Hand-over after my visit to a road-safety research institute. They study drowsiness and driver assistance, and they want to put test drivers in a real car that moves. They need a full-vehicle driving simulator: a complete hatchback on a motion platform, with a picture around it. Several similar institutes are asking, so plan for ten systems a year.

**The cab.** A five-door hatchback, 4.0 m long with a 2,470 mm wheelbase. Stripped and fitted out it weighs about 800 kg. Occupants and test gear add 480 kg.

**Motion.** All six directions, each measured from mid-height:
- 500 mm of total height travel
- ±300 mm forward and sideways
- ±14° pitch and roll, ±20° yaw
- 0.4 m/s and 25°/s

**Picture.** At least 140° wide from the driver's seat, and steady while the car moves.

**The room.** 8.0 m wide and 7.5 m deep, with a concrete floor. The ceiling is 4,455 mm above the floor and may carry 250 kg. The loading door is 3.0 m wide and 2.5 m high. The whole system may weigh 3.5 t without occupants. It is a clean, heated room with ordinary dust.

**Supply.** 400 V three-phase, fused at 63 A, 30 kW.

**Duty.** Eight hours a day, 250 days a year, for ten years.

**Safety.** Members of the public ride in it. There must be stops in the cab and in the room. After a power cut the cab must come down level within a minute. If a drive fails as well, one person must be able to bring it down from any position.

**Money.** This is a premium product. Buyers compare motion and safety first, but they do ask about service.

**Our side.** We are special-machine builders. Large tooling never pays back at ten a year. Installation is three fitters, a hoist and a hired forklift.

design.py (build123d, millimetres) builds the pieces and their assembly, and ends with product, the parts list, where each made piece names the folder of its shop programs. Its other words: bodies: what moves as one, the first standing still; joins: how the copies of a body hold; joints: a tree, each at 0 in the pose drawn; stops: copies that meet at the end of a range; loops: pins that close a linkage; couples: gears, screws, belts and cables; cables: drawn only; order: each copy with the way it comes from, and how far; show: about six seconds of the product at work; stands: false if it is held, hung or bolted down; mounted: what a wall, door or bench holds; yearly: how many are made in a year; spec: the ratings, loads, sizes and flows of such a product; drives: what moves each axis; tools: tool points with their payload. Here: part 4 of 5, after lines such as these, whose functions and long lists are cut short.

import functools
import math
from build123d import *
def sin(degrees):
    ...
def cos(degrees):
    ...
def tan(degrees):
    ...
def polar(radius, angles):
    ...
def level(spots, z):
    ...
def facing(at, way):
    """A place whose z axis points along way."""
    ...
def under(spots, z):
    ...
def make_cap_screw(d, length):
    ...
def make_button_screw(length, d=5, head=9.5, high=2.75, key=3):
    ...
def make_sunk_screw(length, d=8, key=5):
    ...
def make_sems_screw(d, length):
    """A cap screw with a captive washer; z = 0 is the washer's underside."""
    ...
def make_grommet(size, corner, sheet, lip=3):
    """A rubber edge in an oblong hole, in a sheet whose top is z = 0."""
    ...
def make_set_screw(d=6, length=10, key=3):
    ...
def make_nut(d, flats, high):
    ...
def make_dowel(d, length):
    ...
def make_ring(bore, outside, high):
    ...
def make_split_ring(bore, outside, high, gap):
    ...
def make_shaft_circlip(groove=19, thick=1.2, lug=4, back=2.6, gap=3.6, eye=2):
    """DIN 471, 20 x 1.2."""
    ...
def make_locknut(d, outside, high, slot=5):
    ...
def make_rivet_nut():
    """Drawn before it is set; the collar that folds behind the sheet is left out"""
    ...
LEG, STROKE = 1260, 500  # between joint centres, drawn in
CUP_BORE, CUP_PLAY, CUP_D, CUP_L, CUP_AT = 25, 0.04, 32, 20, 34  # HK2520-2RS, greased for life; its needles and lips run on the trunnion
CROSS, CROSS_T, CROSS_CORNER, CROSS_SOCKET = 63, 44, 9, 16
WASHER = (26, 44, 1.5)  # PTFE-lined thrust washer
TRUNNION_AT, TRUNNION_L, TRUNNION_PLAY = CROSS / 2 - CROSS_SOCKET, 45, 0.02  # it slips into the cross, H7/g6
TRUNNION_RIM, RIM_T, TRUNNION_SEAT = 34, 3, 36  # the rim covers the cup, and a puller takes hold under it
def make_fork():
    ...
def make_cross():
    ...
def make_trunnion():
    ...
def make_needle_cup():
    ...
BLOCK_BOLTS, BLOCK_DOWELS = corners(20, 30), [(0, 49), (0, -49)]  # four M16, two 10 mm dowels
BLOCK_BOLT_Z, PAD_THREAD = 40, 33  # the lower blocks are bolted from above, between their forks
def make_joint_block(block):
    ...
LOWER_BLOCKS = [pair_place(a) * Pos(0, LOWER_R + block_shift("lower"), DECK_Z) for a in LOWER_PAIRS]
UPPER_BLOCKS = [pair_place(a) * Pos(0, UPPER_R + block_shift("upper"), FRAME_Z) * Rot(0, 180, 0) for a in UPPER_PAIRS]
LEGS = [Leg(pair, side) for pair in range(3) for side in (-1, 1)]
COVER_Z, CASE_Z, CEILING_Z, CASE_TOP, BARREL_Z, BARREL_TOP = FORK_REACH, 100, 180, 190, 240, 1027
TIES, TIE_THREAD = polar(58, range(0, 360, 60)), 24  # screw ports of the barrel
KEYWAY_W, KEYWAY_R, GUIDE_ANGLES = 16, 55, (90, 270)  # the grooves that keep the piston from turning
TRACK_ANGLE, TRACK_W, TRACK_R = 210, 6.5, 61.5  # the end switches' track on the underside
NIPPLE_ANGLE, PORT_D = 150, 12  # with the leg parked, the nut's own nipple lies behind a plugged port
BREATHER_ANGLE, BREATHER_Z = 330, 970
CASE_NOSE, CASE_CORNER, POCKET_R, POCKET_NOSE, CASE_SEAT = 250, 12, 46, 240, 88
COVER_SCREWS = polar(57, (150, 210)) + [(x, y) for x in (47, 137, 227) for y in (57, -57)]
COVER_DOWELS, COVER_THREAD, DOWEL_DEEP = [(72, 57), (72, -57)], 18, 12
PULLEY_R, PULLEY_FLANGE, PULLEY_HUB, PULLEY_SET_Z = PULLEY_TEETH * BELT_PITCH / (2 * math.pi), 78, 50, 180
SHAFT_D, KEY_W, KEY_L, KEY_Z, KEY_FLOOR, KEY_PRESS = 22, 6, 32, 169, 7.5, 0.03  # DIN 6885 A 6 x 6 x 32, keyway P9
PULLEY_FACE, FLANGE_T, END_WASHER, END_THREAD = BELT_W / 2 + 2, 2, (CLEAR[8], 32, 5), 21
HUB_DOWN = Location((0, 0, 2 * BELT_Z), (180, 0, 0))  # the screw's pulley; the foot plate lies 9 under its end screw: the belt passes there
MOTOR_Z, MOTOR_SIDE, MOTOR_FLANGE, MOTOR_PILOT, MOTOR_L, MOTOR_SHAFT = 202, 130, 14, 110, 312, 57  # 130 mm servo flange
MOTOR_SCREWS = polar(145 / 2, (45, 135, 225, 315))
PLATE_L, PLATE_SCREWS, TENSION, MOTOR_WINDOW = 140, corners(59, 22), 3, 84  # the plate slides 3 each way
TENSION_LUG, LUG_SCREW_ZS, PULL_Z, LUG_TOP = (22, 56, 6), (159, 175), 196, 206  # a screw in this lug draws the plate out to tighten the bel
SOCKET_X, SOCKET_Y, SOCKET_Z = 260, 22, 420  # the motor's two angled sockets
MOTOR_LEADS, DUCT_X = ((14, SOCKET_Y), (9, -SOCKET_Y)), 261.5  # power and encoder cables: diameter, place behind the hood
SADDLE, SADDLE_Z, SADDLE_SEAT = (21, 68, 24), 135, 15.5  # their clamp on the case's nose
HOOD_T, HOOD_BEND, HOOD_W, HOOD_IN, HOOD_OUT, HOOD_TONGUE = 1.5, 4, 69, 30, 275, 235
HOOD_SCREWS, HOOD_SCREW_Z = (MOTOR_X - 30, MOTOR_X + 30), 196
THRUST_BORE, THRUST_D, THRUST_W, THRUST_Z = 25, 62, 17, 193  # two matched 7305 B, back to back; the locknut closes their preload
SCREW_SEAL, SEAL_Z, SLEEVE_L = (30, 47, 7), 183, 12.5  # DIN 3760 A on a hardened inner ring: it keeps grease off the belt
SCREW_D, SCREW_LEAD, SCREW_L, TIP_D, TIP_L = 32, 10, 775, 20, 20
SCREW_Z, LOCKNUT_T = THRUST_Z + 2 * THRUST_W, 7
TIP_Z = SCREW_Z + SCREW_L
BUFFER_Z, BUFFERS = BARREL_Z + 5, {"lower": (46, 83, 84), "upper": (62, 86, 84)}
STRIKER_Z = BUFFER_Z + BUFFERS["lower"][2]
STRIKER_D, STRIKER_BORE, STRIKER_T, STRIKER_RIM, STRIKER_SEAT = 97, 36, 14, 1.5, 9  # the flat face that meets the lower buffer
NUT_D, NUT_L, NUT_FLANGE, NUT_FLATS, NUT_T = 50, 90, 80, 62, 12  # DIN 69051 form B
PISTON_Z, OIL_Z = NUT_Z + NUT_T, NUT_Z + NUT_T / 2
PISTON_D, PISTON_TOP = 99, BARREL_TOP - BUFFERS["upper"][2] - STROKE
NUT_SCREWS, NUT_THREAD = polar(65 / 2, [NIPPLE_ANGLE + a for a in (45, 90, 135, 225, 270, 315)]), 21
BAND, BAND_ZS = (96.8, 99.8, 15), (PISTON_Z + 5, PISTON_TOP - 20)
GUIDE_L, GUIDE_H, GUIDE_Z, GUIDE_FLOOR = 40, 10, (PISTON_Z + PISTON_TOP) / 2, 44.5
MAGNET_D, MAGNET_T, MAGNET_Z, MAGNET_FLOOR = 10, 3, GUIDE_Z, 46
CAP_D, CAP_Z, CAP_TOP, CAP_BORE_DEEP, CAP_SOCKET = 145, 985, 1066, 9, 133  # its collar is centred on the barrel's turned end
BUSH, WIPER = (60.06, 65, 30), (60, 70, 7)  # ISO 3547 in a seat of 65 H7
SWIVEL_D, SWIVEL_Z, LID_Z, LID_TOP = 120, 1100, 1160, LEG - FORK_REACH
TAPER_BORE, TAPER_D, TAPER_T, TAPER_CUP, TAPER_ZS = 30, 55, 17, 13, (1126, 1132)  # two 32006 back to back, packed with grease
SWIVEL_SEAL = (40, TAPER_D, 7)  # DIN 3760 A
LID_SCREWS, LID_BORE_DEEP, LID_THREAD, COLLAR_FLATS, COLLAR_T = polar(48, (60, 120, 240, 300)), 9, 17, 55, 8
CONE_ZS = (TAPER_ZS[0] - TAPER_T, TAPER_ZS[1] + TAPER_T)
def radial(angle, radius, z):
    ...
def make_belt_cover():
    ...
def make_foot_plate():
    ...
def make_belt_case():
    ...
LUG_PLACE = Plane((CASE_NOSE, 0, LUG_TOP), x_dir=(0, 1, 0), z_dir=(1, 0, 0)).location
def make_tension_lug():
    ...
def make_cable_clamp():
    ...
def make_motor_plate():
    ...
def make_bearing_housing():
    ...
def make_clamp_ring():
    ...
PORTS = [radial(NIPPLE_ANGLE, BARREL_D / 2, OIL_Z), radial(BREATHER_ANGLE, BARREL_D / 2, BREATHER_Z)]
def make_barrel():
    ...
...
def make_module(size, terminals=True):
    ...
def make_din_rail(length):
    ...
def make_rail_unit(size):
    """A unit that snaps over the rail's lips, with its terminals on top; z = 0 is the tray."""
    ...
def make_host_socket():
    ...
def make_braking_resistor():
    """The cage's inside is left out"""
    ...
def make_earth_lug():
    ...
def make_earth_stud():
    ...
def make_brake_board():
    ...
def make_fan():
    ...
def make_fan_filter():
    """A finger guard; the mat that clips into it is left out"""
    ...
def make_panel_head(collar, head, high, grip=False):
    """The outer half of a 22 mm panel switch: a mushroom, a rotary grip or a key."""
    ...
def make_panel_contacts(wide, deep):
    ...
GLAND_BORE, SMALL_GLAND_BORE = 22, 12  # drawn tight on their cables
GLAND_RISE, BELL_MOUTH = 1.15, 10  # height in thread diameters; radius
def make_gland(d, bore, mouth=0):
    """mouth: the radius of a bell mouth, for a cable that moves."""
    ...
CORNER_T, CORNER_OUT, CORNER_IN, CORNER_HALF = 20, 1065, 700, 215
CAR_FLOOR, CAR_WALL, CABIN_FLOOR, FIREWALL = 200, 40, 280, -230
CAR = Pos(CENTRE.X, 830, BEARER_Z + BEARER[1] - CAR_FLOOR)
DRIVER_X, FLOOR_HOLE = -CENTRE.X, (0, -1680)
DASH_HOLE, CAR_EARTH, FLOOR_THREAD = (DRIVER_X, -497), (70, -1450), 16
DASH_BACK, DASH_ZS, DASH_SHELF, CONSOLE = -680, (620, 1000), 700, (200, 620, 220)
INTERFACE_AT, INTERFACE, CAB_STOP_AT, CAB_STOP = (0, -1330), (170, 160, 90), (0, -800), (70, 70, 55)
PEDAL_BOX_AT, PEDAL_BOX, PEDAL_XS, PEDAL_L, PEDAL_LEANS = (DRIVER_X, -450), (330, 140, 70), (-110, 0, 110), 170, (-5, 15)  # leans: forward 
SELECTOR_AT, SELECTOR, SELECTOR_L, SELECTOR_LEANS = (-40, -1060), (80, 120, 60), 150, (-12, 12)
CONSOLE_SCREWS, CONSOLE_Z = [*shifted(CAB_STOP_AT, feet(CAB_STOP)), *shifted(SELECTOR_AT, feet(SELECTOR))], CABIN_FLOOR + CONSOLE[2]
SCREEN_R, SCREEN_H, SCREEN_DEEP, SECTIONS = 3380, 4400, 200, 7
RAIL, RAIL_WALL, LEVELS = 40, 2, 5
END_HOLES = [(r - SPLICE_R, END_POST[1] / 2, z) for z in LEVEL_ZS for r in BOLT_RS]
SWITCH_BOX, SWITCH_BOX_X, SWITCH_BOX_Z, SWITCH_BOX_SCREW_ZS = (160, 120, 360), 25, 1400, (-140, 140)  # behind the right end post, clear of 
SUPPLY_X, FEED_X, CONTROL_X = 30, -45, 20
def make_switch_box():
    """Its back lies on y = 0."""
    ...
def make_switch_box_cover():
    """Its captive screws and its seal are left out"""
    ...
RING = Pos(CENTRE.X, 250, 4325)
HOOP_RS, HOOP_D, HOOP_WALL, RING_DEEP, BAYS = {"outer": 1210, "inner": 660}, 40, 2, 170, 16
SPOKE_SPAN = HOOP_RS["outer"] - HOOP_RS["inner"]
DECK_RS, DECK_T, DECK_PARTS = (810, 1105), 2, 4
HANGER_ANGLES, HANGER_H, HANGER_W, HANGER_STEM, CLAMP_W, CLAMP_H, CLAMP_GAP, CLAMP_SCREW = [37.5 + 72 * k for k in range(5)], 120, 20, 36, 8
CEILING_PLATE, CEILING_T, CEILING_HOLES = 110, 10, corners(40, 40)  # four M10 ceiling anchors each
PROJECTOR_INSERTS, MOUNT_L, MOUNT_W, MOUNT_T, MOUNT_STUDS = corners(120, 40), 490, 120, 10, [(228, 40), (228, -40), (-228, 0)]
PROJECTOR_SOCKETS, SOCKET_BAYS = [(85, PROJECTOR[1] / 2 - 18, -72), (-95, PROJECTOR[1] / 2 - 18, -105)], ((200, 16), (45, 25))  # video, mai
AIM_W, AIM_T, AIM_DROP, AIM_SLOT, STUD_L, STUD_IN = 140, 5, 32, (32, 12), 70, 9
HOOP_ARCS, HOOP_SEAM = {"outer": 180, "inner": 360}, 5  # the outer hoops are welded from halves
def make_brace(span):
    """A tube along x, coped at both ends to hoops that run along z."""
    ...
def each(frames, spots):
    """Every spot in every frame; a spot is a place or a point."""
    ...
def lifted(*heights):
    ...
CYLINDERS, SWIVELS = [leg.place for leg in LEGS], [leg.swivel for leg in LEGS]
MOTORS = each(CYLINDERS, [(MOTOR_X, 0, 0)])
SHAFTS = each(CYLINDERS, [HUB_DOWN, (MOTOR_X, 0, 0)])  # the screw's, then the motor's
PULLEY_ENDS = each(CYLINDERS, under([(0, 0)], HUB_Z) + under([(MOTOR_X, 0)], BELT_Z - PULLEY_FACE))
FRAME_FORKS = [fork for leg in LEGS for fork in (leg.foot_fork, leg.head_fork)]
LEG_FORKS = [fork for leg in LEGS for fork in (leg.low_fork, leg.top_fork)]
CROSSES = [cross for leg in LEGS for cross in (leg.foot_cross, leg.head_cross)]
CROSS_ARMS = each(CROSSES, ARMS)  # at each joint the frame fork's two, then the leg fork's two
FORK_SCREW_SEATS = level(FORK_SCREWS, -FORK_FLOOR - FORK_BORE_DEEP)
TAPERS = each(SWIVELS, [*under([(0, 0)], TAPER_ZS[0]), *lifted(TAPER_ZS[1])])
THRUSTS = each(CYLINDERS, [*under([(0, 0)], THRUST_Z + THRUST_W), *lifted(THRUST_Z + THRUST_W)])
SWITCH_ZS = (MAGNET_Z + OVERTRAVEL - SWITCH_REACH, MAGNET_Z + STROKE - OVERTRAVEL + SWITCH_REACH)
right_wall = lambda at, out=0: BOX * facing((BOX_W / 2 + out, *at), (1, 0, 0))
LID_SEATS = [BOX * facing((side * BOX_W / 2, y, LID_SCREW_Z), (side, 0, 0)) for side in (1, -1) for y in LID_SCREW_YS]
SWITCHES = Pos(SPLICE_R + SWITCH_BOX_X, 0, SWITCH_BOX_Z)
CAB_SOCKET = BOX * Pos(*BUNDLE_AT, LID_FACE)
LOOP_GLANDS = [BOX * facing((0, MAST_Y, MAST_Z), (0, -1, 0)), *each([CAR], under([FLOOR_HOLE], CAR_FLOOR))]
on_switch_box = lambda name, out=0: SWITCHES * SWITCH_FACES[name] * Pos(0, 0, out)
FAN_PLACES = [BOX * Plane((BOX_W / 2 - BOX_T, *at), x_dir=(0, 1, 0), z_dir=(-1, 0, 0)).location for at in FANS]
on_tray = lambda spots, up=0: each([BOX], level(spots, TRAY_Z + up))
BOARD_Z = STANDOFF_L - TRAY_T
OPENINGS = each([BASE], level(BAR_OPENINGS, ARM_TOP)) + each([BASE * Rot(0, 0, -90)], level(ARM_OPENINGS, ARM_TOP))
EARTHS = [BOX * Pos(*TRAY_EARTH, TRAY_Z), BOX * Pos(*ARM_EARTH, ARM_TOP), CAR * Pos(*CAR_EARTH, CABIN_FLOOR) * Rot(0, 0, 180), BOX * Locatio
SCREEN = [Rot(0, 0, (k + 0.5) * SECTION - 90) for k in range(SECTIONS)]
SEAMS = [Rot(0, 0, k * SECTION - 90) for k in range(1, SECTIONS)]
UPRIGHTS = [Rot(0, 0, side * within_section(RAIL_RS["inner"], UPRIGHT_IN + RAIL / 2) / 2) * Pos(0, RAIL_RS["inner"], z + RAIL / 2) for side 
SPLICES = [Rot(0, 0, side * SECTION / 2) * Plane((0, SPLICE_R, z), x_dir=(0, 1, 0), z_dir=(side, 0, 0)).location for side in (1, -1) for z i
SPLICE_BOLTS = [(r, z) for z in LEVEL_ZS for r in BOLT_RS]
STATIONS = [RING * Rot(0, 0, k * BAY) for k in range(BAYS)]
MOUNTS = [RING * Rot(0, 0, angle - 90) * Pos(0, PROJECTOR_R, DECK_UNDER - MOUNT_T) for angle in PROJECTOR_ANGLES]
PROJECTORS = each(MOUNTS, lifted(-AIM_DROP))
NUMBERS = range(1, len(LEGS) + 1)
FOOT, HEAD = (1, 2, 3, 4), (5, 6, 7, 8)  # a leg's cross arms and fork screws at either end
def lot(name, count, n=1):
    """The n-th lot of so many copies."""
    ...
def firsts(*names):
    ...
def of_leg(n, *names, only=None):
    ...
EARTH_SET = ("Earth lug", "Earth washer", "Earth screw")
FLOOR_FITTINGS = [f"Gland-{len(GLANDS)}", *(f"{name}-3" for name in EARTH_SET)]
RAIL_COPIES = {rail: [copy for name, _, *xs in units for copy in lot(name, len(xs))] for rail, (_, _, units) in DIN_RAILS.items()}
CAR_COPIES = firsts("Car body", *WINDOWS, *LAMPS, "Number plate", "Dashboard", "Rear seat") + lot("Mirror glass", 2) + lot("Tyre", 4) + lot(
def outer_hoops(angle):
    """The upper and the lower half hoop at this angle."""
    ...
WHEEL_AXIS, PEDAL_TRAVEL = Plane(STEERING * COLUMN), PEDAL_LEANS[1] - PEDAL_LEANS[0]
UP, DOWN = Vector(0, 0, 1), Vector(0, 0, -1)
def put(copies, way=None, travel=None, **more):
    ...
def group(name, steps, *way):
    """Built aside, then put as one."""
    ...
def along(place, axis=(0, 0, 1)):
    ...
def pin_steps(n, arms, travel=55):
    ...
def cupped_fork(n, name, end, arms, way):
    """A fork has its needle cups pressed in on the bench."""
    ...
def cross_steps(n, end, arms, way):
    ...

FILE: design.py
def leg_steps(n, leg):
    up, down = leg.z, -leg.z
    out = lambda angle: leg.x * cos(angle) + leg.y * sin(angle)
    step = lambda name, way, travel, *only: put(of_leg(n, name, only=only), way, travel)
    pulley = lambda name, k: [step("Shaft key", leg.x, 15, k), step(name, down, 70), step("Pulley washer", down, 10, k), step("Pulley screw", down, 35, k), step("Pulley set screw", leg.x, 25, k)]
    bearing = lambda names, k, way: put(of_leg(n, *names, only=[k]), way, 70)
    thrust, taper = ("Thrust bearing outer ring", "Thrust bearing inner ring"), ("Swivel bearing cup", "Swivel bearing cone")
    return [put(of_leg(n, "Ball screw", "Ball nut")), step("Grease nipple", out(NIPPLE_ANGLE), 15), step("Piston", up, 700), step("Striker plate", down, 240), step("Nut screw", down, 260),
            put(of_leg(n, "Wear band"), in_place="opened"),
            *[step("Guide key", out(angle), 20, k) for k, angle in enumerate(GUIDE_ANGLES, 1)], step("Switch magnet", out(TRACK_ANGLE), 15),
            step("Tip support", up, 40), step("Tip circlip", up, 15), step("Rod", up, 590),
            *group(f"fixed bearing {n}", [put(of_leg(n, "Bearing housing")), step("Screw seal", down, 30), bearing(thrust, 1, up), bearing(thrust, 2, up), step("Clamp ring", up, 30), step("Lower buffer", up, 20)], down, 220),
            step("Seal sleeve", down, 90), step("Screw locknut", down, 90),
            *group(f"barrel {n}", [put(of_leg(n, "Barrel")), step("Port plug", out(NIPPLE_ANGLE), 20), step("Breather", out(BREATHER_ANGLE), 15), step("End switch", out(TRACK_ANGLE), 15)], up, 860),
            *pulley("Pulley", 1), step("Belt case", down, 100), step("Tie screw", down, 190),
            *group(f"motor {n}", [put(of_leg(n, "Servo motor", "Servo shaft")), step("Motor plate", down, 70), step("Motor screw", up, 300), *pulley("Motor pulley", 2)], up, 90),
            put(of_leg(n, "Belt"), in_place="threaded"),  # laid round the screw's pulley, then slipped onto the motor's with the plate slid inward
            step("Tension lug", leg.x, 20), step("Lug screw", leg.x, 25), step("Tension screw", leg.x, 40), step("Plate screw", down, 110),
            step("Cover dowel", down, 30), step("Foot plate", down, 30), step("Belt cover", down, 30), step("Cover screw", down, 45),
            step("Cable clamp", leg.x, 20), step("Clamp screw", leg.x, 35),
            *cupped_fork(n, "Leg fork", 1, FOOT[2:], down), step("Leg fork screw", down, 130, *FOOT),
            *group(f"cap {n}", [put(of_leg(n, "Front cap")), step("Rod bush", down, 110), step("Rod wiper", up, 15), step("Upper buffer", down, 50)], up, 160), step("Cap screw", up, 70),
            *group(f"swivel {n}", [put(of_leg(n, "Swivel housing")), bearing(taper, 1, down), bearing(taper, 2, up), step("Swivel seal", down, 15), step("Swivel spindle", down, 70), step("Swivel locknut", up, 30),
                                   step("Swivel lid", up, 15), step("Swivel lid screw", up, 45), *cupped_fork(n, "Leg fork", 2, HEAD[2:], up), step("Leg fork screw", up, 130, *HEAD)], up, 45),
            *group(f"hood {n}", [put(of_leg(n, "Left hood half")), step("Right hood half", -leg.y, 20)], leg.x, 260), step("Hood screw", leg.y, 20, 1, 2), step("Hood screw", -leg.y, 20, 3, 4),
            *cross_steps(n, 1, FOOT, down), *cross_steps(n, 2, HEAD, up)]


def fork_steps(end, arms):
    """The dark forks, onto their joint blocks."""
    ways = [along(FRAME_FORKS[2 * n + end - 3]) for n in NUMBERS]
    return [step for n, way in zip(NUMBERS, ways) for step in (*cupped_fork(n, "Frame fork", end, arms[:2], way), put(of_leg(n, "Frame fork screw", only=arms), way, 130))]


def section_steps(n):
    middle = SCREEN[n - 1]
    plates, outward = lot("Splice plate", 2 * LEVELS, n), along(middle, (0, 1, 0))
    frame = [put(lot("Screen post", 1, n)), put(lot("Outer rail", LEVELS, n), -outward, 50), put(lot("Screen foot", 1, n), -outward, 50),
             put(lot("Inner rail", LEVELS, n), -outward, 50), put(lot("Edge upright", len(UPRIGHTS), n), -outward, 60),
             put(plates[:LEVELS], along(middle * SPLICES[0]) * -1, 20), put(plates[LEVELS:], along(middle * SPLICES[-1]) * -1, 20)]
    seam = [put(lot(name, len(SPLICE_BOLTS), n - 1), along(SEAMS[n - 2], (side, 0, 0)), 40) for name, side in (("Splice bolt", 1), ("Splice nut", -1))] if n > 1 else []
    return group(f"screen section {n}", frame, outward, 300) + seam


def skin_steps(n):
    """Once the frame stands true. The image panel has its two straps bonded on first."""
    outward = along(SCREEN[n - 1], (0, 1, 0))
    image = group(f"image panel {n}", [put(lot("Image panel", 1, n)), put(lot("Level strap", 2, n), outward, 20)], -outward, 100)
    return image + [put(lot("Skirt panel", 1, n) + lot("Header panel", 1, n), -outward, 100)]


def ring_steps():
    decks, studs = lot("Ring deck", 2 * DECK_PARTS), len(MOUNTS) * len(MOUNT_STUDS)
    wheel = lambda k: [put([f"Inner hoop-{k}"]), *[put([lot("Ring spoke", 2, n)[k - 1]], along(station, (1, 0, 0)), 30) for n, station in enumerate(STATIONS, 1)],
                       *[put([outer_hoops(angle)[k - 1]], (cos(angle), sin(angle), 0), 200) for angle in (HOOP_SEAM + 90, HOOP_SEAM + 270)]]
    hanger = lambda n: group(f"hanger {n}", [put(lot("Hanger", 1, n)), put(lot("Ceiling plate", 1, n), UP, 20)], UP, 40)
    hung = lambda n: group(f"projector {n}", [put(lot("Projector", 1, n)), put(lot("Projector bracket", 1, n), UP, 20), put(lot("Projector screw", 4, n), UP, 40)], DOWN, 40)
    return [*group("lower ring", wheel(2)), put(lot("Ring post", 2 * BAYS) + lot("Outer diagonal", BAYS) + lot("Inner diagonal", BAYS), UP, 40),
            *group("upper ring", wheel(1), UP, 40),
            *[put([deck], way, 20) for deck, way in zip(decks, (UP, DOWN) * DECK_PARTS)], put(lot("Mount bar", 3), DOWN, 20),
            *[step for n in range(1, 6) for step in hanger(n)], *[put([cap], DOWN, 25) for cap in lot("Hanger cap", 5)], put(lot("Hanger screw", 10), DOWN, 55),
            *[put(lot(name, studs), DOWN, STUD_L) for name in ("Mount stud", "Stud locknut", "Aiming nut", "Spherical washer")],
            *[step for n in (1, 2, 3) for step in hung(n)], *[put(lot(name, studs, 2), DOWN, 40) for name in ("Spherical washer", "Aiming nut")]]


def earth_steps(n, travel):
    return [put([f"{name}-{n}"], UP, travel) for name in EARTH_SET]


LID_STEPS = [put(firsts("Box lid")), *[put([copy], DOWN, 50) for copy in ("Earth stud-1", "Earth lug-4", "Earth washer-4", "Earth nut-1")],
             put(firsts("Cab socket"), UP, 30), put(firsts("Cab socket nut"), DOWN, 30), put(firsts("Cable mast"), UP, 40), put(lot("Mast screw", 4), UP, 25), put(lot("Mast nut", 4), DOWN, 20),
             put(firsts("Loop gland"), (0, -1, 0), 20), put(firsts("Loop gland nut"), (0, 1, 0), 20)]
BOX_STEPS = [put(firsts("Box tray")), put(lot("Standoff", 4), DOWN, 20), put(firsts("Plain box wall"), (-1, -1, 0), 30), put(firsts("Fitted box wall"), (1, 1, 0), 30),
             put(lot("Rivet nut", 2, 1), (1, 0, 0), 20), put(lot("Rivet nut", 2, 2), (-1, 0, 0), 20),
             put([copy for name, (size, places) in MODULES.items() for copy in lot(name, len(places))] + firsts("Brake board"), UP, 400),
             put(firsts(*DIN_RAILS), UP, 400), put(lot("Module screw", len(MODULE_SCREWS)) + lot("Board screw", 4) + lot("Rail screw", len(RAIL_SCREWS)), UP, 400),
             *[put([copy], UP, 400) for units in RAIL_COPIES.values() for copy in units], *earth_steps(1, 400),
             put(lot("Fan", len(FANS)), path=[(-20, 0, 0), (0, 0, 300)]), put(lot("Fan filter", len(FANS)), (1, 0, 0), 20), put(lot("Fan screw", 4 * len(FANS)) + firsts("Host socket", "Gland", "Small gland"), (1, 0, 0), 30),
             put(firsts("Host socket nut", "Gland nut", "Small gland nut"), (-1, 0, 0), 25), put(["Small gland-2"], (0, 1, 0), 15), put(["Small gland nut-2"], (0, -1, 0), 15)]
SWITCH_STEPS = [put(firsts("Switch box")), put(firsts("Isolator handle", "Stop button", "Lowering key", "Leg selector"), (1, 0, 0), 30),
                put(firsts("Isolator contacts", "Stop contacts", "Key contacts", "Selector contacts"), (-1, 0, 0), 25),
                put(["Gland-2"], UP, 20), put(["Gland nut-2"], DOWN, 20), put(["Gland-3", "Small gland-3"], DOWN, 20), put(["Gland nut-3", "Small gland nut-3"], UP, 20)]
BASE_STEPS = [put(firsts("Cross bar")), put(firsts("Rear arm"), (0, -1, 0), 30), put(firsts("Rear pad", "Right pad", "Left pad"), UP, 100),
              *[step for n in (1, 2, 3) for step in group(f"lower block {n}", [put(lot("Lower joint block", 1, n)), put(lot("Block dowel", 2, n), DOWN, 30)], UP, 30)],
              put(lot("Lower block bolt", 12), UP, 120), put(lot("Arm grommet", len(OPENINGS)), UP, 20), *fork_steps(1, FOOT)]
FRAME_STEPS = [put(lot("Side beam", 3)), put(lot("Corner plate", 3), UP, 30), put(lot("Bearer", 2), UP, 30),
               *[step for n in (1, 2, 3) for step in group(f"upper block {n}", [put(lot("Upper joint block", 1, n)), put(lot("Block dowel", 2, n + 3), UP, 30)], DOWN, 30)],
               put(lot("Upper block bolt", 12), UP, 60), *fork_steps(2, HEAD)]
COLUMN_STEPS = [put(firsts("Steering motor", "Steering shaft")), put(firsts("Steering bracket"), WHEEL_AXIS.z_dir, 360), put(lot("Column screw", 4), WHEEL_AXIS.z_dir, 30)]
# The simulator's own parts go in through the windscreen's opening
UNDER_DASH = [(0, 0, 20), (0, -330, 0), (0, 0, 1300)]
CAB_STEPS = [put(CAR_COPIES), put(firsts("Pedal box") + lot("Pedal", 3), path=UNDER_DASH), put(lot("Cab screw", 2, 2), path=UNDER_DASH),
             *group("steering column", COLUMN_STEPS, UP, 1000), put(lot("Bracket screw", 2), UP, 30),
             put(firsts("Steering wheel"), path=[WHEEL_AXIS.z_dir * 40, (200, 0, 0), (0, 0, 900)]), put(firsts("Wheel screw"), WHEEL_AXIS.z_dir, 45),
             put(FLOOR_FITTINGS[:1], path=[(0, 0, 450), (0, 740, 0), (0, 0, 900)]), put(["Loop gland-2"], DOWN, 20),
             *[put([copy], path=[(0, 0, 450), (0, 550, 0), (0, 0, 900)]) for copy in FLOOR_FITTINGS[1:] + firsts("Cab interface") + lot("Cab screw", 2)],
             *[put(copies, path=[(0, 0, 100), (0, 260, 0), (0, 0, 1000)]) for copies in (firsts("Gear selector", "Gear lever"), lot("Cab screw", 2, 4))],
             put(firsts("Cab stop box", "Cab stop button"), UP, 1100), put(lot("Cab screw", 2, 3), UP, 1100), put(firsts("Windscreen"), UP, 600)]
ORDER = [*group("base", BASE_STEPS), *group("box", BOX_STEPS, UP, 100), put(lot("Tray screw", 4), UP, 400), put(firsts("Well grommet"), UP, 400), *earth_steps(2, 400), *group("box lid", LID_STEPS, UP, 60),
         put(lot("Box lid screw", 2, 1), (1, 0, 0), 20), put(lot("Box lid screw", 2, 2), (-1, 0, 0), 20), put(firsts("Braking resistor"), UP, 50), put(lot("Resistor screw", 2), UP, 160),
         *[step for n, leg in enumerate(LEGS, 1) for step in group(f"leg {n}", leg_steps(n, leg), along(leg.foot_fork), 100) + pin_steps(n, FOOT[:2], 160)],
         *group("upper frame", FRAME_STEPS, UP, 150), *[step for n in NUMBERS for step in pin_steps(n, HEAD[:2])],
         *group("cab", CAB_STEPS, UP, 100), *[put([bolt], DOWN, 90) for bolt in lot("Car bolt", 8)], put(firsts("Cab plug"), UP, 30),
         *[step for n in range(1, SECTIONS + 1) for step in section_steps(n)],
         *[step for n in (1, 2) for step in group(f"end post {n}", [put(lot("End post", 1, n)), put(lot("End cap", 1, n), UP, 10)], (0, -1, 0), 50)], put(lot("End post screw", 2 * len(END_HOLES)), (0, 1, 0), 30),
         *[step for n in range(1, SECTIONS + 1) for step in skin_steps(n)],
         *group("switch box", SWITCH_STEPS, (0, 1, 0), 20), put(lot("Switch box screw", 2), (0, 1, 0), 130), put(firsts("Switch box cover"), (0, 1, 0), 20),
         *group("projector ring", ring_steps(), DOWN, 300)]

# ---- Cables ----
def cable(d, *stretches, finish="black rubber"):
    """A cable along corner points, each stretch (body, place, points) on its own body; the corners are rounded to 3.7 d."""
    bodies, points = zip(*[(body, (place * Pos(point)).position) for body, place, points in stretches for point in points])
    ways = [(b - a).normalized() for a, b in zip(points, points[1:])]
    through = [[bodies[0], points[0], ways[0]]]
    for body, point, before, after in zip(bodies[1:], points[1:], ways, ways[1:]):
        lead = 3.7 * d * tan(before.get_angle(after) / 2)
        through += [[body, point - before * lead, before], [body, point + after * lead, after]]
    return {"d": d, "finish": finish, "through": through + [[bodies[-1], points[-1], ways[-1]]]}


def terminal(name, x, row, k=0):
    size, places = (MODULES | RAIL_UNITS)[name]
    return places[k][0] + x, places[k][1] + row * size[1] / 4, TRAY_Z + size[2] + TERMINAL_H


def arch(d, a, b, over=0):
    """Up from one terminal and down to another."""
    top = max(a[2], b[2], over) + 4 * d
    return [a, (*a[:2], top), (*b[:2], top), b]


in_box = lambda d, points, **more: cable(d, ("base", BOX, points), **more)
DRIVE_OF = {1: 0, 4: 1, 3: 2, 2: 3, 5: 4, 6: 5}  # each leg's place among the drives
OPENING_OF = {n: Pos(0, -BOX_Y) * Pos(x, y) for n, (x, y) in zip((3, 6, 5, 4, 1, 2), BAR_OPENINGS + [(y, -x) for x, y in ARM_OPENINGS])}
DRIVE_TOP, FLOOR_RUN, SLACK_Z = terminal("Servo drive", 0, 0)[2], 20, 235


def drive_terminal(n, out, row):
    return terminal("Servo drive", out * (1 if DRIVE_OF[n] < 3 else -1), row, DRIVE_OF[n])


def leg_cables(n, leg):
    """From the drive down the well, along the inside of the arm, up through its opening, in a slack bow round the joint, and through the clamp up the hood."""
    side, away, (ox, oy, _) = 1 if DRIVE_OF[n] < 3 else -1, -leg.side, OPENING_OF[n].position
    well_y = TRAY_WELL_Y + 90 * (DRIVE_OF[n] % 3 - 1)

    def to_opening(d, out, lane, across):
        start, x = drive_terminal(n, out, -1), side * (lane + 32 * (DRIVE_OF[n] % 3 < 2))
        floor = [(x, oy + 280, FLOOR_RUN), (ox + across, oy + 130, FLOOR_RUN)] if leg.pair == 0 else [(x, oy + across, FLOOR_RUN)]
        riser = (ox + across, oy) if leg.pair == 0 else (ox, oy + across)
        return "base", BOX, [*arch(d, start, (x, well_y, FLOOR_RUN)), *floor, (*riser, FLOOR_RUN), (*riser, SLACK_Z)]

    to_motor = lambda y, z: (f"cylinder {n}", leg.place, [(-20, away * 110, z), (110, away * 70, z), (DUCT_X, y, z), (DUCT_X, y, SOCKET_Z)])
    track = lambda radius, z: (*polar(radius, [TRACK_ANGLE])[0], z)
    (power, power_y), (encoder, encoder_y) = MOTOR_LEADS
    return [cable(power, to_opening(power, -20, 10, 0), to_motor(power_y, 52)), cable(encoder, to_opening(encoder, -45, 23, 14), to_motor(encoder_y, 34)),
            cable(4, to_opening(4, -62, 31, -12), (f"cylinder {n}", leg.place, [track(74, 110), track(74, 270), track(64.5, 310), track(64.5, SWITCH_ZS[0] - 15)])),
            cable(4, (f"cylinder {n}", leg.place, [track(64.5, SWITCH_ZS[0] + 15), track(64.5, SWITCH_ZS[1] - 15)]))]


def projector_cable(d, hanger, projector, socket):
    """From the ceiling beside a hanger, through the truss, to a socket."""
    x, y, z = socket
    start = RING * Rot(0, 0, HANGER_ANGLES[hanger] - 2 - d / 4) * Pos(1150, 0)
    return cable(d, ("base", start, [(0, 0, HANGER_H + CEILING_T), (0, 0, -70 - 2 * d)]), ("base", projector, [(x, y + 100, 100), (x, y + 100, z), socket]))


on_board = lambda x, y: (BOARD_AT[0] + x, BOARD_AT[1] + y, TRAY_Z + BOARD_Z + BOARD[2])
behind = lambda at, deep, dy=0, dz=0: (BOX_W / 2 - BOX_T - deep, at[0] + dy, at[1] + dz)
cab_terminal = lambda x, row: (INTERFACE_AT[0] + x, INTERFACE_AT[1] + row * INTERFACE[1] / 4, CABIN_FLOOR + INTERFACE[2] + TERMINAL_H)
side_entry = lambda start, end: [start, (*start[:2], end[2]), end]
# The bundle as it hangs with the cab parked: y and z over the box, and its slope from rearward to upward
CAB_LOOP = {"base": [(170, 830, -32), (65, 725, -50), (-35, 620, -34), (-125, 585, -8), (-225, 600, 27), (-290, 670, 62), (-315, 765, 90)], "platform": [(-215, 1040, 115)]}
EARTH_WIRE, LUG_END = {"finish": "green plastic"}, (0, 22, 3.5)
lug = lambda k, body="base": (body, EARTHS[k], [(0, 46, 70), (0, 46, LUG_END[2]), LUG_END])
rise = lambda at, to: [at, (*at[:2], to)]
from_floor = lambda at: [behind((at[0], 0), -130), behind(at, -130)]
in_switch_box = lambda d, *points: cable(d, ("base", SWITCHES, [(x, SWITCH_BOX[1] / 2, z) for x, z in points]))
socket_tail = lambda dx, dy, z, end: [*rise((BUNDLE_AT[0] + dx, BUNDLE_AT[1] + dy, LID_FACE - CAB_SOCKET_IN), z), *rise(end, z)[::-1]]


def cab_bundle():
    """From its plug up the mast, in a hanging loop to the car's floor, and through it to the interface."""
    mouth = GLAND_RISE * 40
    up_mast = in_box(GLAND_BORE, side_entry((*BUNDLE_AT, LID_FACE + CAB_PLUG_TOP), (0, MAST_Y - mouth, MAST_Z)))
    loop = [[body, (BOX * Pos(0, y, z)).position, Vector(0, -cos(slope), sin(slope))] for body, points in CAB_LOOP.items() for y, z, slope in points]
    in_cab = cable(GLAND_BORE, ("platform", CAR, arch(GLAND_BORE, (*FLOOR_HOLE, CAR_FLOOR - mouth), cab_terminal(0, -1))))
    return {**up_mast, "through": up_mast["through"] + loop + in_cab["through"]}


# Supply: 400 V three-phase with neutral, fused 63 A, 5 x 16 mm2, to the isolator in the switch box and through the building's floor duct to the terminal block;
#   then filter, contactor and a 32 A breaker for each row of three drives (4.7 kW, 10 A rated and 24 A peak each: 27 A a row from the mains). Each drive guards its motor against overload.
# DC link: one 12 mm chain joins all six drives. The sixth switches the braking resistor (21 kW peak; a heave of 200 mm each way at 0.4 Hz gives back 1.6 kW).
#   The resistor's thermostat comes back in the same cable and lies in the stop circuit.
# Earth: the supply's ends on the bridged earth terminals. From there tray, base, lid and car each have a 10 mm2 wire to a screw of their own; filter, drives, resistor and motors have a core in their cable.
# 230 V: from the filter through the 10 A, 30 mA auxiliary breaker to the 24 V supply (20 A) and, by the terminal block and the cab bundle, to the cab interface.
#   The terminal block has only mains on it: L1, L2, L3, N, four earths, and L and N behind the auxiliary breaker. Stop loop, safe torque and lowering lines meet on the control terminals.
# 24 V, from the battery unit by 6 mm2 to the fuse terminals. Branches, each with its load, fuse and core: motion controller 1.3 A, 2 A, 0.75 mm2; drives' logic 6 x 0.8 A, 6.3 A, 1 mm2;
#   safety relay and contactor 0.8 A, 2 A, 1 mm2; brakes 6 x 0.66 A, 6.3 A, 1 mm2; lowering key 0.66 A, 2 A, 0.75 mm2; each fan 0.25 A, 1 A, 0.25 mm2; park converter 7 A, 10 A, 1.5 mm2.
#   One 7 mm bundle runs from the controller from drive to drive with network and safe torque inputs; the logic supply joins it at the first drive.
# Each leg: motor and brake by a 14 mm cable (4 x 2.5 + 2 x 1 mm2), encoder by a 9 mm cable, both end switches by a 4 mm lead, all to its drive.
#   The brake pair and the drive's release contact go on to that leg's plug on the brake board. A leg whose torque does not fit its load stops all six.
# Stop circuit: the buttons on the switch box and in the cab, the car's door and seat belt switches, the lowering key, and by the host socket the desk's button, the fence's gate and the switch at the steps' parking place
#   open the safety relay on two channels. At once the steering drive loses its torque and the legs' drives brake; after 0.2 s the brake board loses its 24 V and all six brakes close;
#   after 0.4 s the contactor and the legs' safe torque inputs drop. Desk, fence and image computers are left out: their cable ends at the host socket.
# Parking without mains: the battery unit reports the loss, and the controller drives all six legs home in step, the longest at 15 mm/s, so that the cab levels as it sinks.
#   For this the park converter feeds the DC link with 48 V through the link diode: 135 W at most, 18.4 A from the battery in all, for 35 s.
#   It runs only while the safety relay and the isolator's auxiliary contact are closed.
# Lowering with a drive or the controller dead: the key, while it is held, feeds the brake board's second inlet, and through the leg selector lifts one brake alone. The other five hold the cab,
#   and that leg sinks at about 30 mm/s against its drive's dynamic brake. The longest leg goes first, 50 mm at a time; one that starts to run out is left for later.
# Cab: one 22 mm bundle of chain cable (230 V, earth, network, stop loop, safe torque input) from the lid's socket to the interface. This drives the steering motor (48 V, 9 A), reads its encoder,
#   the pedal box and the gear selector, and takes the door and belt switches from the car's harness behind the console.
# Projectors: mains with earth, and optical video, from the building's own fused outlets in the ceiling, beside the hangers.
CABLES = [*[lead for n, leg in enumerate(LEGS, 1) for lead in leg_cables(n, leg)],
          in_switch_box(GLAND_BORE, (SUPPLY_X, 300), (SUPPLY_X, 130)), in_switch_box(GLAND_BORE, (20, 70), (20, 45), (FEED_X, -75), (FEED_X, -SWITCH_BOX_Z)),
          in_switch_box(SMALL_GLAND_BORE, (CONTROL_X, -134), (CONTROL_X, -SWITCH_BOX_Z)), *[in_switch_box(5, (55, a), (55, b)) for a, b in ((70, 45), (5, -20), (-60, -86))],
          in_box(GLAND_BORE, from_floor(MAINS_AT) + rise(terminal("Terminal block", 20, 1), MAINS_AT[1])[::-1]),
          in_box(SMALL_GLAND_BORE, from_floor(SWITCH_LEAD_AT) + rise(terminal("Control terminals", 25, 1), SWITCH_LEAD_AT[1])[::-1]),
          *[cable(6, ("base", BOX, rise(terminal("Terminal block", x, -1), z)), lug(k), **EARTH_WIRE) for k, x, z in ((0, 45, 190), (1, 21, 260), (3, 33, 330))],
          cable(6, ("platform", CAR, [*rise(cab_terminal(55, -1), 420), (CAR_EARTH[0], CAR_EARTH[1] - 46, 420)]), lug(2, "platform"), **EARTH_WIRE),
          in_box(16, arch(16, terminal("Terminal block", -15, -1), terminal("Mains filter", 20, -1))), in_box(16, arch(16, terminal("Mains filter", -80, 1), terminal("Contactor", 0, 1))),
          *[in_box(12, arch(12, terminal("Contactor", x, -1), terminal("Circuit breaker", -12, 1, k))) for k, x in enumerate((-12, 16))],
          *[in_box(12, arch(12, terminal("Circuit breaker", 0, -1, k), drive_terminal(n, 55, 1))) for k, n in enumerate((6, 3))],
          *[in_box(12, arch(12, drive_terminal(a, out, 1), drive_terminal(b, out, 1))) for a, b, out in ((3, 4, 35), (4, 1, 55), (6, 5, 35), (5, 2, 55))],
          *[in_box(12, arch(12, drive_terminal(a, out, -1), drive_terminal(b, out, -1), DRIVE_TOP + 30)) for a, b, out in ((1, 4, 50), (4, 3, 20), (3, 6, 50), (6, 5, 20), (5, 2, 50))],
          in_box(SMALL_GLAND_BORE, [*arch(SMALL_GLAND_BORE, drive_terminal(6, 15, 1), (RESISTOR_LEAD_AT[0], 370, RESISTOR_LEAD_AT[1])), (RESISTOR_LEAD_AT[0], -BOX_Y - RESISTOR[1] / 2, RESISTOR_LEAD_AT[1])]),
          in_box(7, arch(7, terminal("Mains filter", -60, -1), terminal("Auxiliary breaker", 0, 1))),
          in_box(7, arch(7, terminal("Auxiliary breaker", -8, -1), terminal("Power supply", 0, -1))), in_box(7, arch(7, terminal("Auxiliary breaker", 8, -1), terminal("Terminal block", -42, -1), 225)),
          in_box(7, arch(7, terminal("Power supply", -20, -1), terminal("Battery unit", 50, 1))),
          in_box(10, arch(10, terminal("Battery unit", 50, -1), terminal("Fuse terminals", -25, -1))), in_box(4, arch(4, terminal("Battery unit", -55, 1), terminal("Motion controller", -52, -1))),
          *[in_box(d, arch(d, terminal("Fuse terminals", x, 1), to, over)) for d, x, to, over in (
              (5, -25, terminal("Motion controller", 20, -1), 270), (6, -10, drive_terminal(6, -40, 1), 0), (5, 10, terminal("Control terminals", -10, 1), 270), (7, 25, terminal("Safety relay", -13, 1), 0))],
          *[in_box(3, [*rise(terminal("Fuse terminals", x, -1), 435), (325, y, 435), (325, y, z + FAN_SIDE / 2)]) for x, (y, z) in zip((10, 25), FANS)],
          in_box(7, arch(7, terminal("Fuse terminals", -8, -1), terminal("Park converter", 55, 1), 240)), in_box(4, arch(4, terminal("Control terminals", -28, -1), terminal("Park converter", 30, 1), 270)),
          in_box(7, arch(7, terminal("Park converter", 55, -1), terminal("Link diode", -12, 1))), in_box(7, arch(7, terminal("Link diode", 12, -1), drive_terminal(2, 20, -1), DRIVE_TOP + 60)),
          in_box(5, arch(5, terminal("Safety relay", 14, -1), terminal("Contactor", 2, -1))), in_box(7, arch(7, terminal("Safety relay", 13, 1), terminal("Control terminals", -25, 1), 235)),
          in_box(6, arch(6, terminal("Safety relay", 0, -1), on_board(*BOARD_INLET))),
          *[in_box(6, arch(6, terminal("Control terminals", x, -1), on_board(*at))) for x, at in ((0, BOARD_LOWER), (25, BOARD_SELECT))],
          in_box(5, arch(5, terminal("Safety relay", -12, -1), terminal("Motion controller", 50, -1), 290)),
          *[in_box(6, [*rise(start, HOST_AT[1]), (200, HOST_AT[0] + dy, HOST_AT[1]), behind(HOST_AT, 20, dy)]) for start, dy in ((terminal("Motion controller", 0, 1), 4), (terminal("Safety relay", 0, 1), -4))],
          in_box(7, socket_tail(8, -8, 385, terminal("Terminal block", -42, 1))), in_box(6, socket_tail(8, 8, 400, terminal("Terminal block", -15, 1)), **EARTH_WIRE),
          in_box(7, socket_tail(-8, -8, 400, terminal("Control terminals", 5, 1))), in_box(6, socket_tail(-8, 8, 400, terminal("Motion controller", -30, 1))),
          in_box(7, arch(7, terminal("Motion controller", -40, -1), drive_terminal(6, -5, 1))),
          *[in_box(7, arch(7, drive_terminal(a, out, 1), drive_terminal(b, out, 1))) for a, b, out in ((6, 5, -25), (5, 2, -5), (2, 1, -25), (1, 4, -5), (4, 3, -25))],
          *[in_box(6, arch(6, drive_terminal(n, -60, 1), on_board(x, BOARD_PLUG_Y), DRIVE_TOP + 7 * n)) for n, x in zip(NUMBERS, BOARD_PLUG_XS)],
          cab_bundle(),
          cable(9, ("platform", CAR, [*arch(9, cab_terminal(-30, 1), (-110, -1290, 300)), (-110, -560, 300), (-110, -560, 580), (*DASH_HOLE, 580), (*DASH_HOLE, 761)])),
          cable(5, ("platform", CAR, [*arch(5, cab_terminal(-55, 1), (-110, -1270, 315)), (-110, -490, 315), (DRIVER_X + PEDAL_BOX[0] / 2, -490, 315)])),
          cable(5, ("platform", CAR, side_entry(cab_terminal(SELECTOR_AT[0], 1), (SELECTOR_AT[0], SELECTOR_AT[1] - SELECTOR[1] / 2, CONSOLE_Z + 20)))),
          cable(7, ("platform", CAR, side_entry(cab_terminal(25, 1), (25, DASH_BACK + 80 - CONSOLE[1], 450)))),
          cable(5, ("platform", CAR, side_entry(cab_terminal(45, 1), (CAB_STOP_AT[0] + 25, CAB_STOP_AT[1] - CAB_STOP[1] / 2, CONSOLE_Z + 20)))),
          *[projector_cable(d, hanger, place, socket) for hanger, place in enumerate(PROJECTORS, 2) for d, socket in zip((5, 8), PROJECTOR_SOCKETS)]]


def set_out(piece, places):
    return [place * piece for place in places]


if __name__ == "__main__":
    fork, brace = make_fork(), {span: make_brace(span) for span in (RING_DEEP, SPOKE_SPAN)}
    assembly = Compound(children=[
        BASE * make_cross_bar(),  # Cross bar-1
        BASE * Rot(0, 0, -90) * make_rear_arm(),  # Rear arm-1
        BASE * PADS["rear"] * make_pad("rear"),  # Rear pad-1
        BASE * PADS["right"] * make_pad("right"),  # Right pad-1
        BASE * PADS["left"] * make_pad("left"),  # Left pad-1
        *set_out(make_joint_block("lower"), LOWER_BLOCKS),  # Lower joint block
        *set_out(make_joint_block("upper"), UPPER_BLOCKS),  # Upper joint block
        *set_out(make_dowel(10, 28), each(LOWER_BLOCKS + UPPER_BLOCKS, level(BLOCK_DOWELS, -13))),  # Block dowel
        *set_out(make_cap_screw(16, 70), each(LOWER_BLOCKS, level(BLOCK_BOLTS, BLOCK_BOLT_Z))),  # Lower block bolt
        *set_out(make_cap_screw(16, 45), each(UPPER_BLOCKS, under(BLOCK_BOLTS, -CORNER_T))),  # Upper block bolt

        *set_out(fork, FRAME_FORKS),  # Frame fork
        *set_out(fork, LEG_FORKS),  # Leg fork
        *set_out(make_cap_screw(10, 25), each(FRAME_FORKS, FORK_SCREW_SEATS)),  # Frame fork screw
        *set_out(make_cap_screw(10, 25), each(LEG_FORKS, FORK_SCREW_SEATS)),  # Leg fork screw
        *set_out(make_cross(), CROSSES),  # Cross
        *set_out(make_trunnion(), each(CROSS_ARMS, lifted(TRUNNION_AT))),  # Trunnion
        *set_out(make_cap_screw(8, 45), each(CROSS_ARMS, lifted(TRUNNION_AT + TRUNNION_SEAT))),  # Trunnion screw
        *set_out(make_ring(*WASHER), each(CROSS_ARMS, lifted(CROSS / 2))),  # Thrust washer
        *set_out(make_needle_cup(), each(CROSS_ARMS, lifted(CUP_AT))),  # Needle cup

        *set_out(make_foot_plate(), CYLINDERS),  # Foot plate
        *set_out(make_belt_cover(), CYLINDERS),  # Belt cover
        *set_out(make_cap_screw(8, 35), each(CYLINDERS, under(COVER_SCREWS, COVER_Z))),  # Cover screw
        *set_out(make_dowel(6, 24), each(CYLINDERS, level(COVER_DOWELS, CASE_Z + DOWEL_DEEP - 24))),  # Cover dowel
        *set_out(make_belt_case(), CYLINDERS),  # Belt case
        *set_out(make_cap_screw(8, 80), each(CYLINDERS, under(TIES, CEILING_Z))),  # Tie screw
        *set_out(make_bearing_housing(), CYLINDERS),  # Bearing housing
        *set_out(make_thrust_ring(True), THRUSTS),  # Thrust bearing outer ring
        *set_out(make_thrust_ring(False), THRUSTS),  # Thrust bearing inner ring
        *set_out(make_clamp_ring(), CYLINDERS),  # Clamp ring
        *set_out(make_shaft_seal(*SCREW_SEAL), each(CYLINDERS, lifted(SEAL_Z))),  # Screw seal

        *set_out(make_ring(THRUST_BORE, SCREW_SEAL[0], SLEEVE_L), each(CYLINDERS, lifted(THRUST_Z - SLEEVE_L))),  # Seal sleeve
        *set_out(make_locknut(THRUST_BORE, 38, LOCKNUT_T), each(CYLINDERS, lifted(THRUST_Z - SLEEVE_L - LOCKNUT_T))),  # Screw locknut
        *set_out(make_ball_screw(), CYLINDERS),  # Ball screw
        *set_out(make_ball_nut(), CYLINDERS),  # Ball nut
        *set_out(make_grease_nipple(), each(CYLINDERS, [radial(NIPPLE_ANGLE, NUT_FLATS / 2, OIL_Z)])),  # Grease nipple
        *set_out(make_striker_plate(), CYLINDERS),  # Striker plate
        *set_out(make_cap_screw(8, 35), each(CYLINDERS, under(NUT_SCREWS, STRIKER_Z + STRIKER_SEAT))),  # Nut screw
        *set_out(make_piston(), CYLINDERS),  # Piston
        *set_out(make_split_ring(*BAND, 3), each(CYLINDERS, lifted(*BAND_ZS))),  # Wear band
        *set_out(make_guide_key(), each(CYLINDERS, [radial(angle, GUIDE_FLOOR, GUIDE_Z) for angle in GUIDE_ANGLES])),  # Guide key
        *set_out(make_ring(0, MAGNET_D, MAGNET_T), each(CYLINDERS, [radial(TRACK_ANGLE, MAGNET_FLOOR, MAGNET_Z)])),  # Switch magnet
        *set_out(make_rod(), CYLINDERS),  # Rod
        *set_out(make_tip_support(), CYLINDERS),  # Tip support
        *set_out(make_shaft_circlip(), each(CYLINDERS, lifted(TIP_Z + TIP_L))),  # Tip circlip
        *set_out(make_buffer("lower"), each(CYLINDERS, lifted(BUFFER_Z))),  # Lower buffer
        *set_out(make_buffer("upper"), each(CYLINDERS, lifted(PISTON_TOP + STROKE))),  # Upper buffer
        *set_out(make_barrel(), CYLINDERS),  # Barrel
        *set_out(make_set_screw(PORT_D, 12, 6), each(CYLINDERS, PORTS[:1])),  # Port plug
        *set_out(make_breather(), each(CYLINDERS, PORTS[1:])),  # Breather
        *set_out(make_end_switch(), each(CYLINDERS, [radial(TRACK_ANGLE, TRACK_R, z) for z in SWITCH_ZS])),  # End switch
        *set_out(make_front_cap(), CYLINDERS),  # Front cap
        *set_out(make_cap_screw(8, 50), each(CYLINDERS, level(TIES, CAP_TOP - CAP_BORE_DEEP))),  # Cap screw
        *set_out(make_ring(*BUSH), each(CYLINDERS, lifted(BARREL_TOP))),  # Rod bush
        *set_out(make_ring(*WIPER), each(CYLINDERS, lifted(CAP_TOP - WIPER[2]))),  # Rod wiper
        *set_out(make_swivel_spindle(), CYLINDERS),  # Swivel spindle
        *set_out(make_swivel_housing(), SWIVELS),  # Swivel housing
        *set_out(make_taper_ring(True), TAPERS),  # Swivel bearing cup
        *set_out(make_taper_ring(False), TAPERS),  # Swivel bearing cone
        *set_out(make_shaft_seal(*SWIVEL_SEAL), each(SWIVELS, lifted(SWIVEL_Z + 0.5))),  # Swivel seal
        *set_out(make_locknut(TAPER_BORE, 45, LOCKNUT_T), each(CYLINDERS, lifted(CONE_ZS[1]))),  # Swivel locknut
        *set_out(make_swivel_lid(), SWIVELS),  # Swivel lid
        *set_out(make_cap_screw(8, 25), each(SWIVELS, level(LID_SCREWS, LID_TOP - LID_BORE_DEEP))),  # Swivel lid screw
        *set_out(make_motor_plate(), MOTORS),  # Motor plate
        *set_out(make_sems_screw(8, 20), each(MOTORS, under(PLATE_SCREWS, CEILING_Z))),  # Plate screw
        *set_out(make_tension_lug(), each(CYLINDERS, [LUG_PLACE])),  # Tension lug
        *set_out(make_cap_screw(6, 16), each(CYLINDERS, [radial(0, CASE_NOSE + TENSION_LUG[2], z) for z in LUG_SCREW_ZS])),  # Lug screw
        *set_out(make_cap_screw(6, 30), each(CYLINDERS, [radial(0, CASE_NOSE + TENSION_LUG[2], PULL_Z)])),  # Tension screw
        *set_out(make_servo_motor(), MOTORS),  # Servo motor
        *set_out(make_servo_shaft(), MOTORS),  # Servo shaft
        *set_out(make_cap_screw(8, 25), each(MOTORS, level(MOTOR_SCREWS, MOTOR_Z + MOTOR_FLANGE))),  # Motor screw
        *set_out(make_pulley((1, -1)), each(CYLINDERS, [HUB_DOWN])),  # Pulley
        *set_out(make_pulley((1,)), MOTORS),  # Motor pulley
        *set_out(make_shaft_key(), each(SHAFTS, [radial(0, KEY_FLOOR, KEY_Z)])),  # Shaft key
        *set_out(make_set_screw(), each(SHAFTS, [radial(0, KEY_FLOOR + KEY_W + 10, PULLEY_SET_Z)])),  # Pulley set screw
        *set_out(make_end_washer(), PULLEY_ENDS),  # Pulley washer
        *set_out(make_sunk_screw(25), each(PULLEY_ENDS, lifted(END_WASHER[2]))),  # Pulley screw
        *set_out(make_belt(), CYLINDERS),  # Belt
        *set_out(make_cable_clamp(), CYLINDERS),  # Cable clamp
        *set_out(make_cap_screw(5, 25), each(CYLINDERS, [radial(0, CASE_NOSE + SADDLE_SEAT, SADDLE_Z)])),  # Clamp screw
        *set_out(make_hood_half(1), CYLINDERS),  # Left hood half
        *set_out(make_hood_half(-1), CYLINDERS),  # Right hood half
        *set_out(make_button_screw(10), each(CYLINDERS, [facing((x, side * HOOD_W, HOOD_SCREW_Z), (0, side, 0)) for side in (1, -1) for x in HOOD_SCREWS])),  # Hood screw

        BOX * make_box_tray(),  # Box tray-1
        BOX * make_box_wall(False),  # Plain box wall-1
        BOX * Rot(0, 0, 180) * make_box_wall(True),  # Fitted box wall-1
        BOX * make_box_lid(),  # Box lid-1
        BOX * make_cable_mast(),  # Cable mast-1
        *set_out(make_cap_screw(6, 16), each([BOX], level(MAST_SCREWS, LID_FACE + MAST_T))),  # Mast screw
        *set_out(make_nut(6, 10, 5.2), each([BOX], under(MAST_SCREWS, BOX_H))),  # Mast nut
        CAB_SOCKET * make_cab_socket(),  # Cab socket-1
        CAB_SOCKET * Pos(0, 0, -BOX_T - 5) * make_nut(40, 46, 5),  # Cab socket nut-1
        CAB_SOCKET * make_cab_plug(),  # Cab plug-1
        *set_out(make_gland(40, GLAND_BORE, BELL_MOUTH), LOOP_GLANDS),  # Loop gland
        LOOP_GLANDS[0] * Pos(0, 0, -MAST_T - 5) * make_nut(40, 46, 5),  # Loop gland nut-1
        *set_out(make_cap_screw(8, 16), on_tray(TRAY_SCREWS)),  # Tray screw
        *set_out(make_grommet(OPENING, OPENING_R, ARM_T), OPENINGS),  # Arm grommet
        *set_out(make_grommet(TRAY_WELL, WELL_R, TRAY_T + ARM_T), on_tray([(0, TRAY_WELL_Y)])),  # Well grommet
        *set_out(make_rivet_nut(), LID_SEATS),  # Rivet nut
        *set_out(make_button_screw(16), each(LID_SEATS, lifted(LID_PLAY + BOX_T))),  # Box lid screw
        *set_out(make_module(MODULES["Servo drive"][0]), on_tray(MODULES["Servo drive"][1])),  # Servo drive
        *set_out(make_module(MODULES["Mains filter"][0]), on_tray(MODULES["Mains filter"][1])),  # Mains filter
        *set_out(make_module(MODULES["Battery unit"][0]), on_tray(MODULES["Battery unit"][1])),  # Battery unit
        BASE * Pos(RESISTOR_X, 0, ARM_TOP) * make_braking_resistor(),  # Braking resistor-1
        *set_out(make_cap_screw(5, 12), each([BASE], level(RESISTOR_SCREWS, ARM_TOP + FOOT_T))),  # Resistor screw
        *set_out(make_rail_unit(RAIL_UNITS["Circuit breaker"][0]), on_tray(RAIL_UNITS["Circuit breaker"][1])),  # Circuit breaker
        *set_out(make_rail_unit(RAIL_UNITS["Contactor"][0]), on_tray(RAIL_UNITS["Contactor"][1])),  # Contactor
        *set_out(make_rail_unit(RAIL_UNITS["Safety relay"][0]), on_tray(RAIL_UNITS["Safety relay"][1])),  # Safety relay
        *set_out(make_rail_unit(RAIL_UNITS["Auxiliary breaker"][0]), on_tray(RAIL_UNITS["Auxiliary breaker"][1])),  # Auxiliary breaker
        *set_out(make_rail_unit(RAIL_UNITS["Terminal block"][0]), on_tray(RAIL_UNITS["Terminal block"][1])),  # Terminal block
        *set_out(make_rail_unit(RAIL_UNITS["Control terminals"][0]), on_tray(RAIL_UNITS["Control terminals"][1])),  # Control terminals
        *set_out(make_rail_unit(RAIL_UNITS["Fuse terminals"][0]), on_tray(RAIL_UNITS["Fuse terminals"][1])),  # Fuse terminals
        *set_out(make_din_rail(DIN_RAILS["DIN rail"][0]), on_tray([DIN_RAILS["DIN rail"][1]])),  # DIN rail
        *set_out(make_din_rail(DIN_RAILS["Control rail"][0]), on_tray([DIN_RAILS["Control rail"][1]])),  # Control rail
        *set_out(make_cap_screw(5, 6), on_tray(RAIL_SCREWS, DIN_T)),  # Rail screw
        *set_out(make_module(MODULES["Park converter"][0]), on_tray(MODULES["Park converter"][1])),  # Park converter
        *set_out(make_module(MODULES["Link diode"][0]), on_tray(MODULES["Link diode"][1])),  # Link diode
        *set_out(make_module(MODULES["Motion controller"][0]), on_tray(MODULES["Motion controller"][1])),  # Motion controller
        *set_out(make_cap_screw(5, 10), on_tray(MODULE_SCREWS, FOOT_T)),  # Module screw
        *set_out(make_rail_unit(RAIL_UNITS["Power supply"][0]), on_tray(RAIL_UNITS["Power supply"][1])),  # Power supply
        *set_out(make_ring(3, STANDOFF_D, STANDOFF_L), on_tray(shifted(BOARD_AT, BOARD_HOLES), -TRAY_T)),  # Standoff
        *set_out(make_brake_board(), on_tray([BOARD_AT], BOARD_Z)),  # Brake board
        *set_out(make_cap_screw(3, 8), on_tray(shifted(BOARD_AT, BOARD_HOLES), BOARD_Z + BOARD[2])),  # Board screw
        *set_out(make_earth_lug(), EARTHS),  # Earth lug
        *set_out(make_ring(*TOOTH_WASHER), each(EARTHS, lifted(LUG_T))),  # Earth washer
        *set_out(make_cap_screw(5, 8), each(EARTHS[:-1], lifted(LUG_T + TOOTH_WASHER[2]))),  # Earth screw
        EARTHS[-1] * make_earth_stud(),  # Earth stud-1
        EARTHS[-1] * Pos(0, 0, LUG_T + TOOTH_WASHER[2]) * make_nut(5, 8, 4.7),  # Earth nut-1
        *set_out(make_fan(), FAN_PLACES),  # Fan
        *set_out(make_fan_filter(), each(FAN_PLACES, under([(0, 0)], -BOX_T))),  # Fan filter
        *set_out(make_cap_screw(4, 20), each(FAN_PLACES, under(FAN_SCREWS, -BOX_T - FILTER_T))),  # Fan screw
        SWITCHES * make_switch_box(),  # Switch box-1
        SWITCHES * make_switch_box_cover(),  # Switch box cover-1
        *set_out(make_cap_screw(6, 10), each([SWITCHES], [facing((0, BOX_T, z), (0, 1, 0)) for z in SWITCH_BOX_SCREW_ZS])),  # Switch box screw
        on_switch_box("isolator") * make_panel_head(64, 48, 36, True),  # Isolator handle-1
        on_switch_box("isolator", -BOX_T) * make_panel_contacts(60, 70),  # Isolator contacts-1
        on_switch_box("stop") * make_panel_head(30, 40, 39),  # Stop button-1
        on_switch_box("stop", -BOX_T) * make_panel_contacts(40, 45),  # Stop contacts-1
        on_switch_box("key") * make_panel_head(30, 20, 40, True),  # Lowering key-1
        on_switch_box("key", -BOX_T) * make_panel_contacts(40, 45),  # Key contacts-1
        on_switch_box("selector") * make_panel_head(48, 36, 34, True),  # Leg selector-1
        on_switch_box("selector", -BOX_T) * make_panel_contacts(48, 70),  # Selector contacts-1
        right_wall(HOST_AT) * make_host_socket(),  # Host socket-1
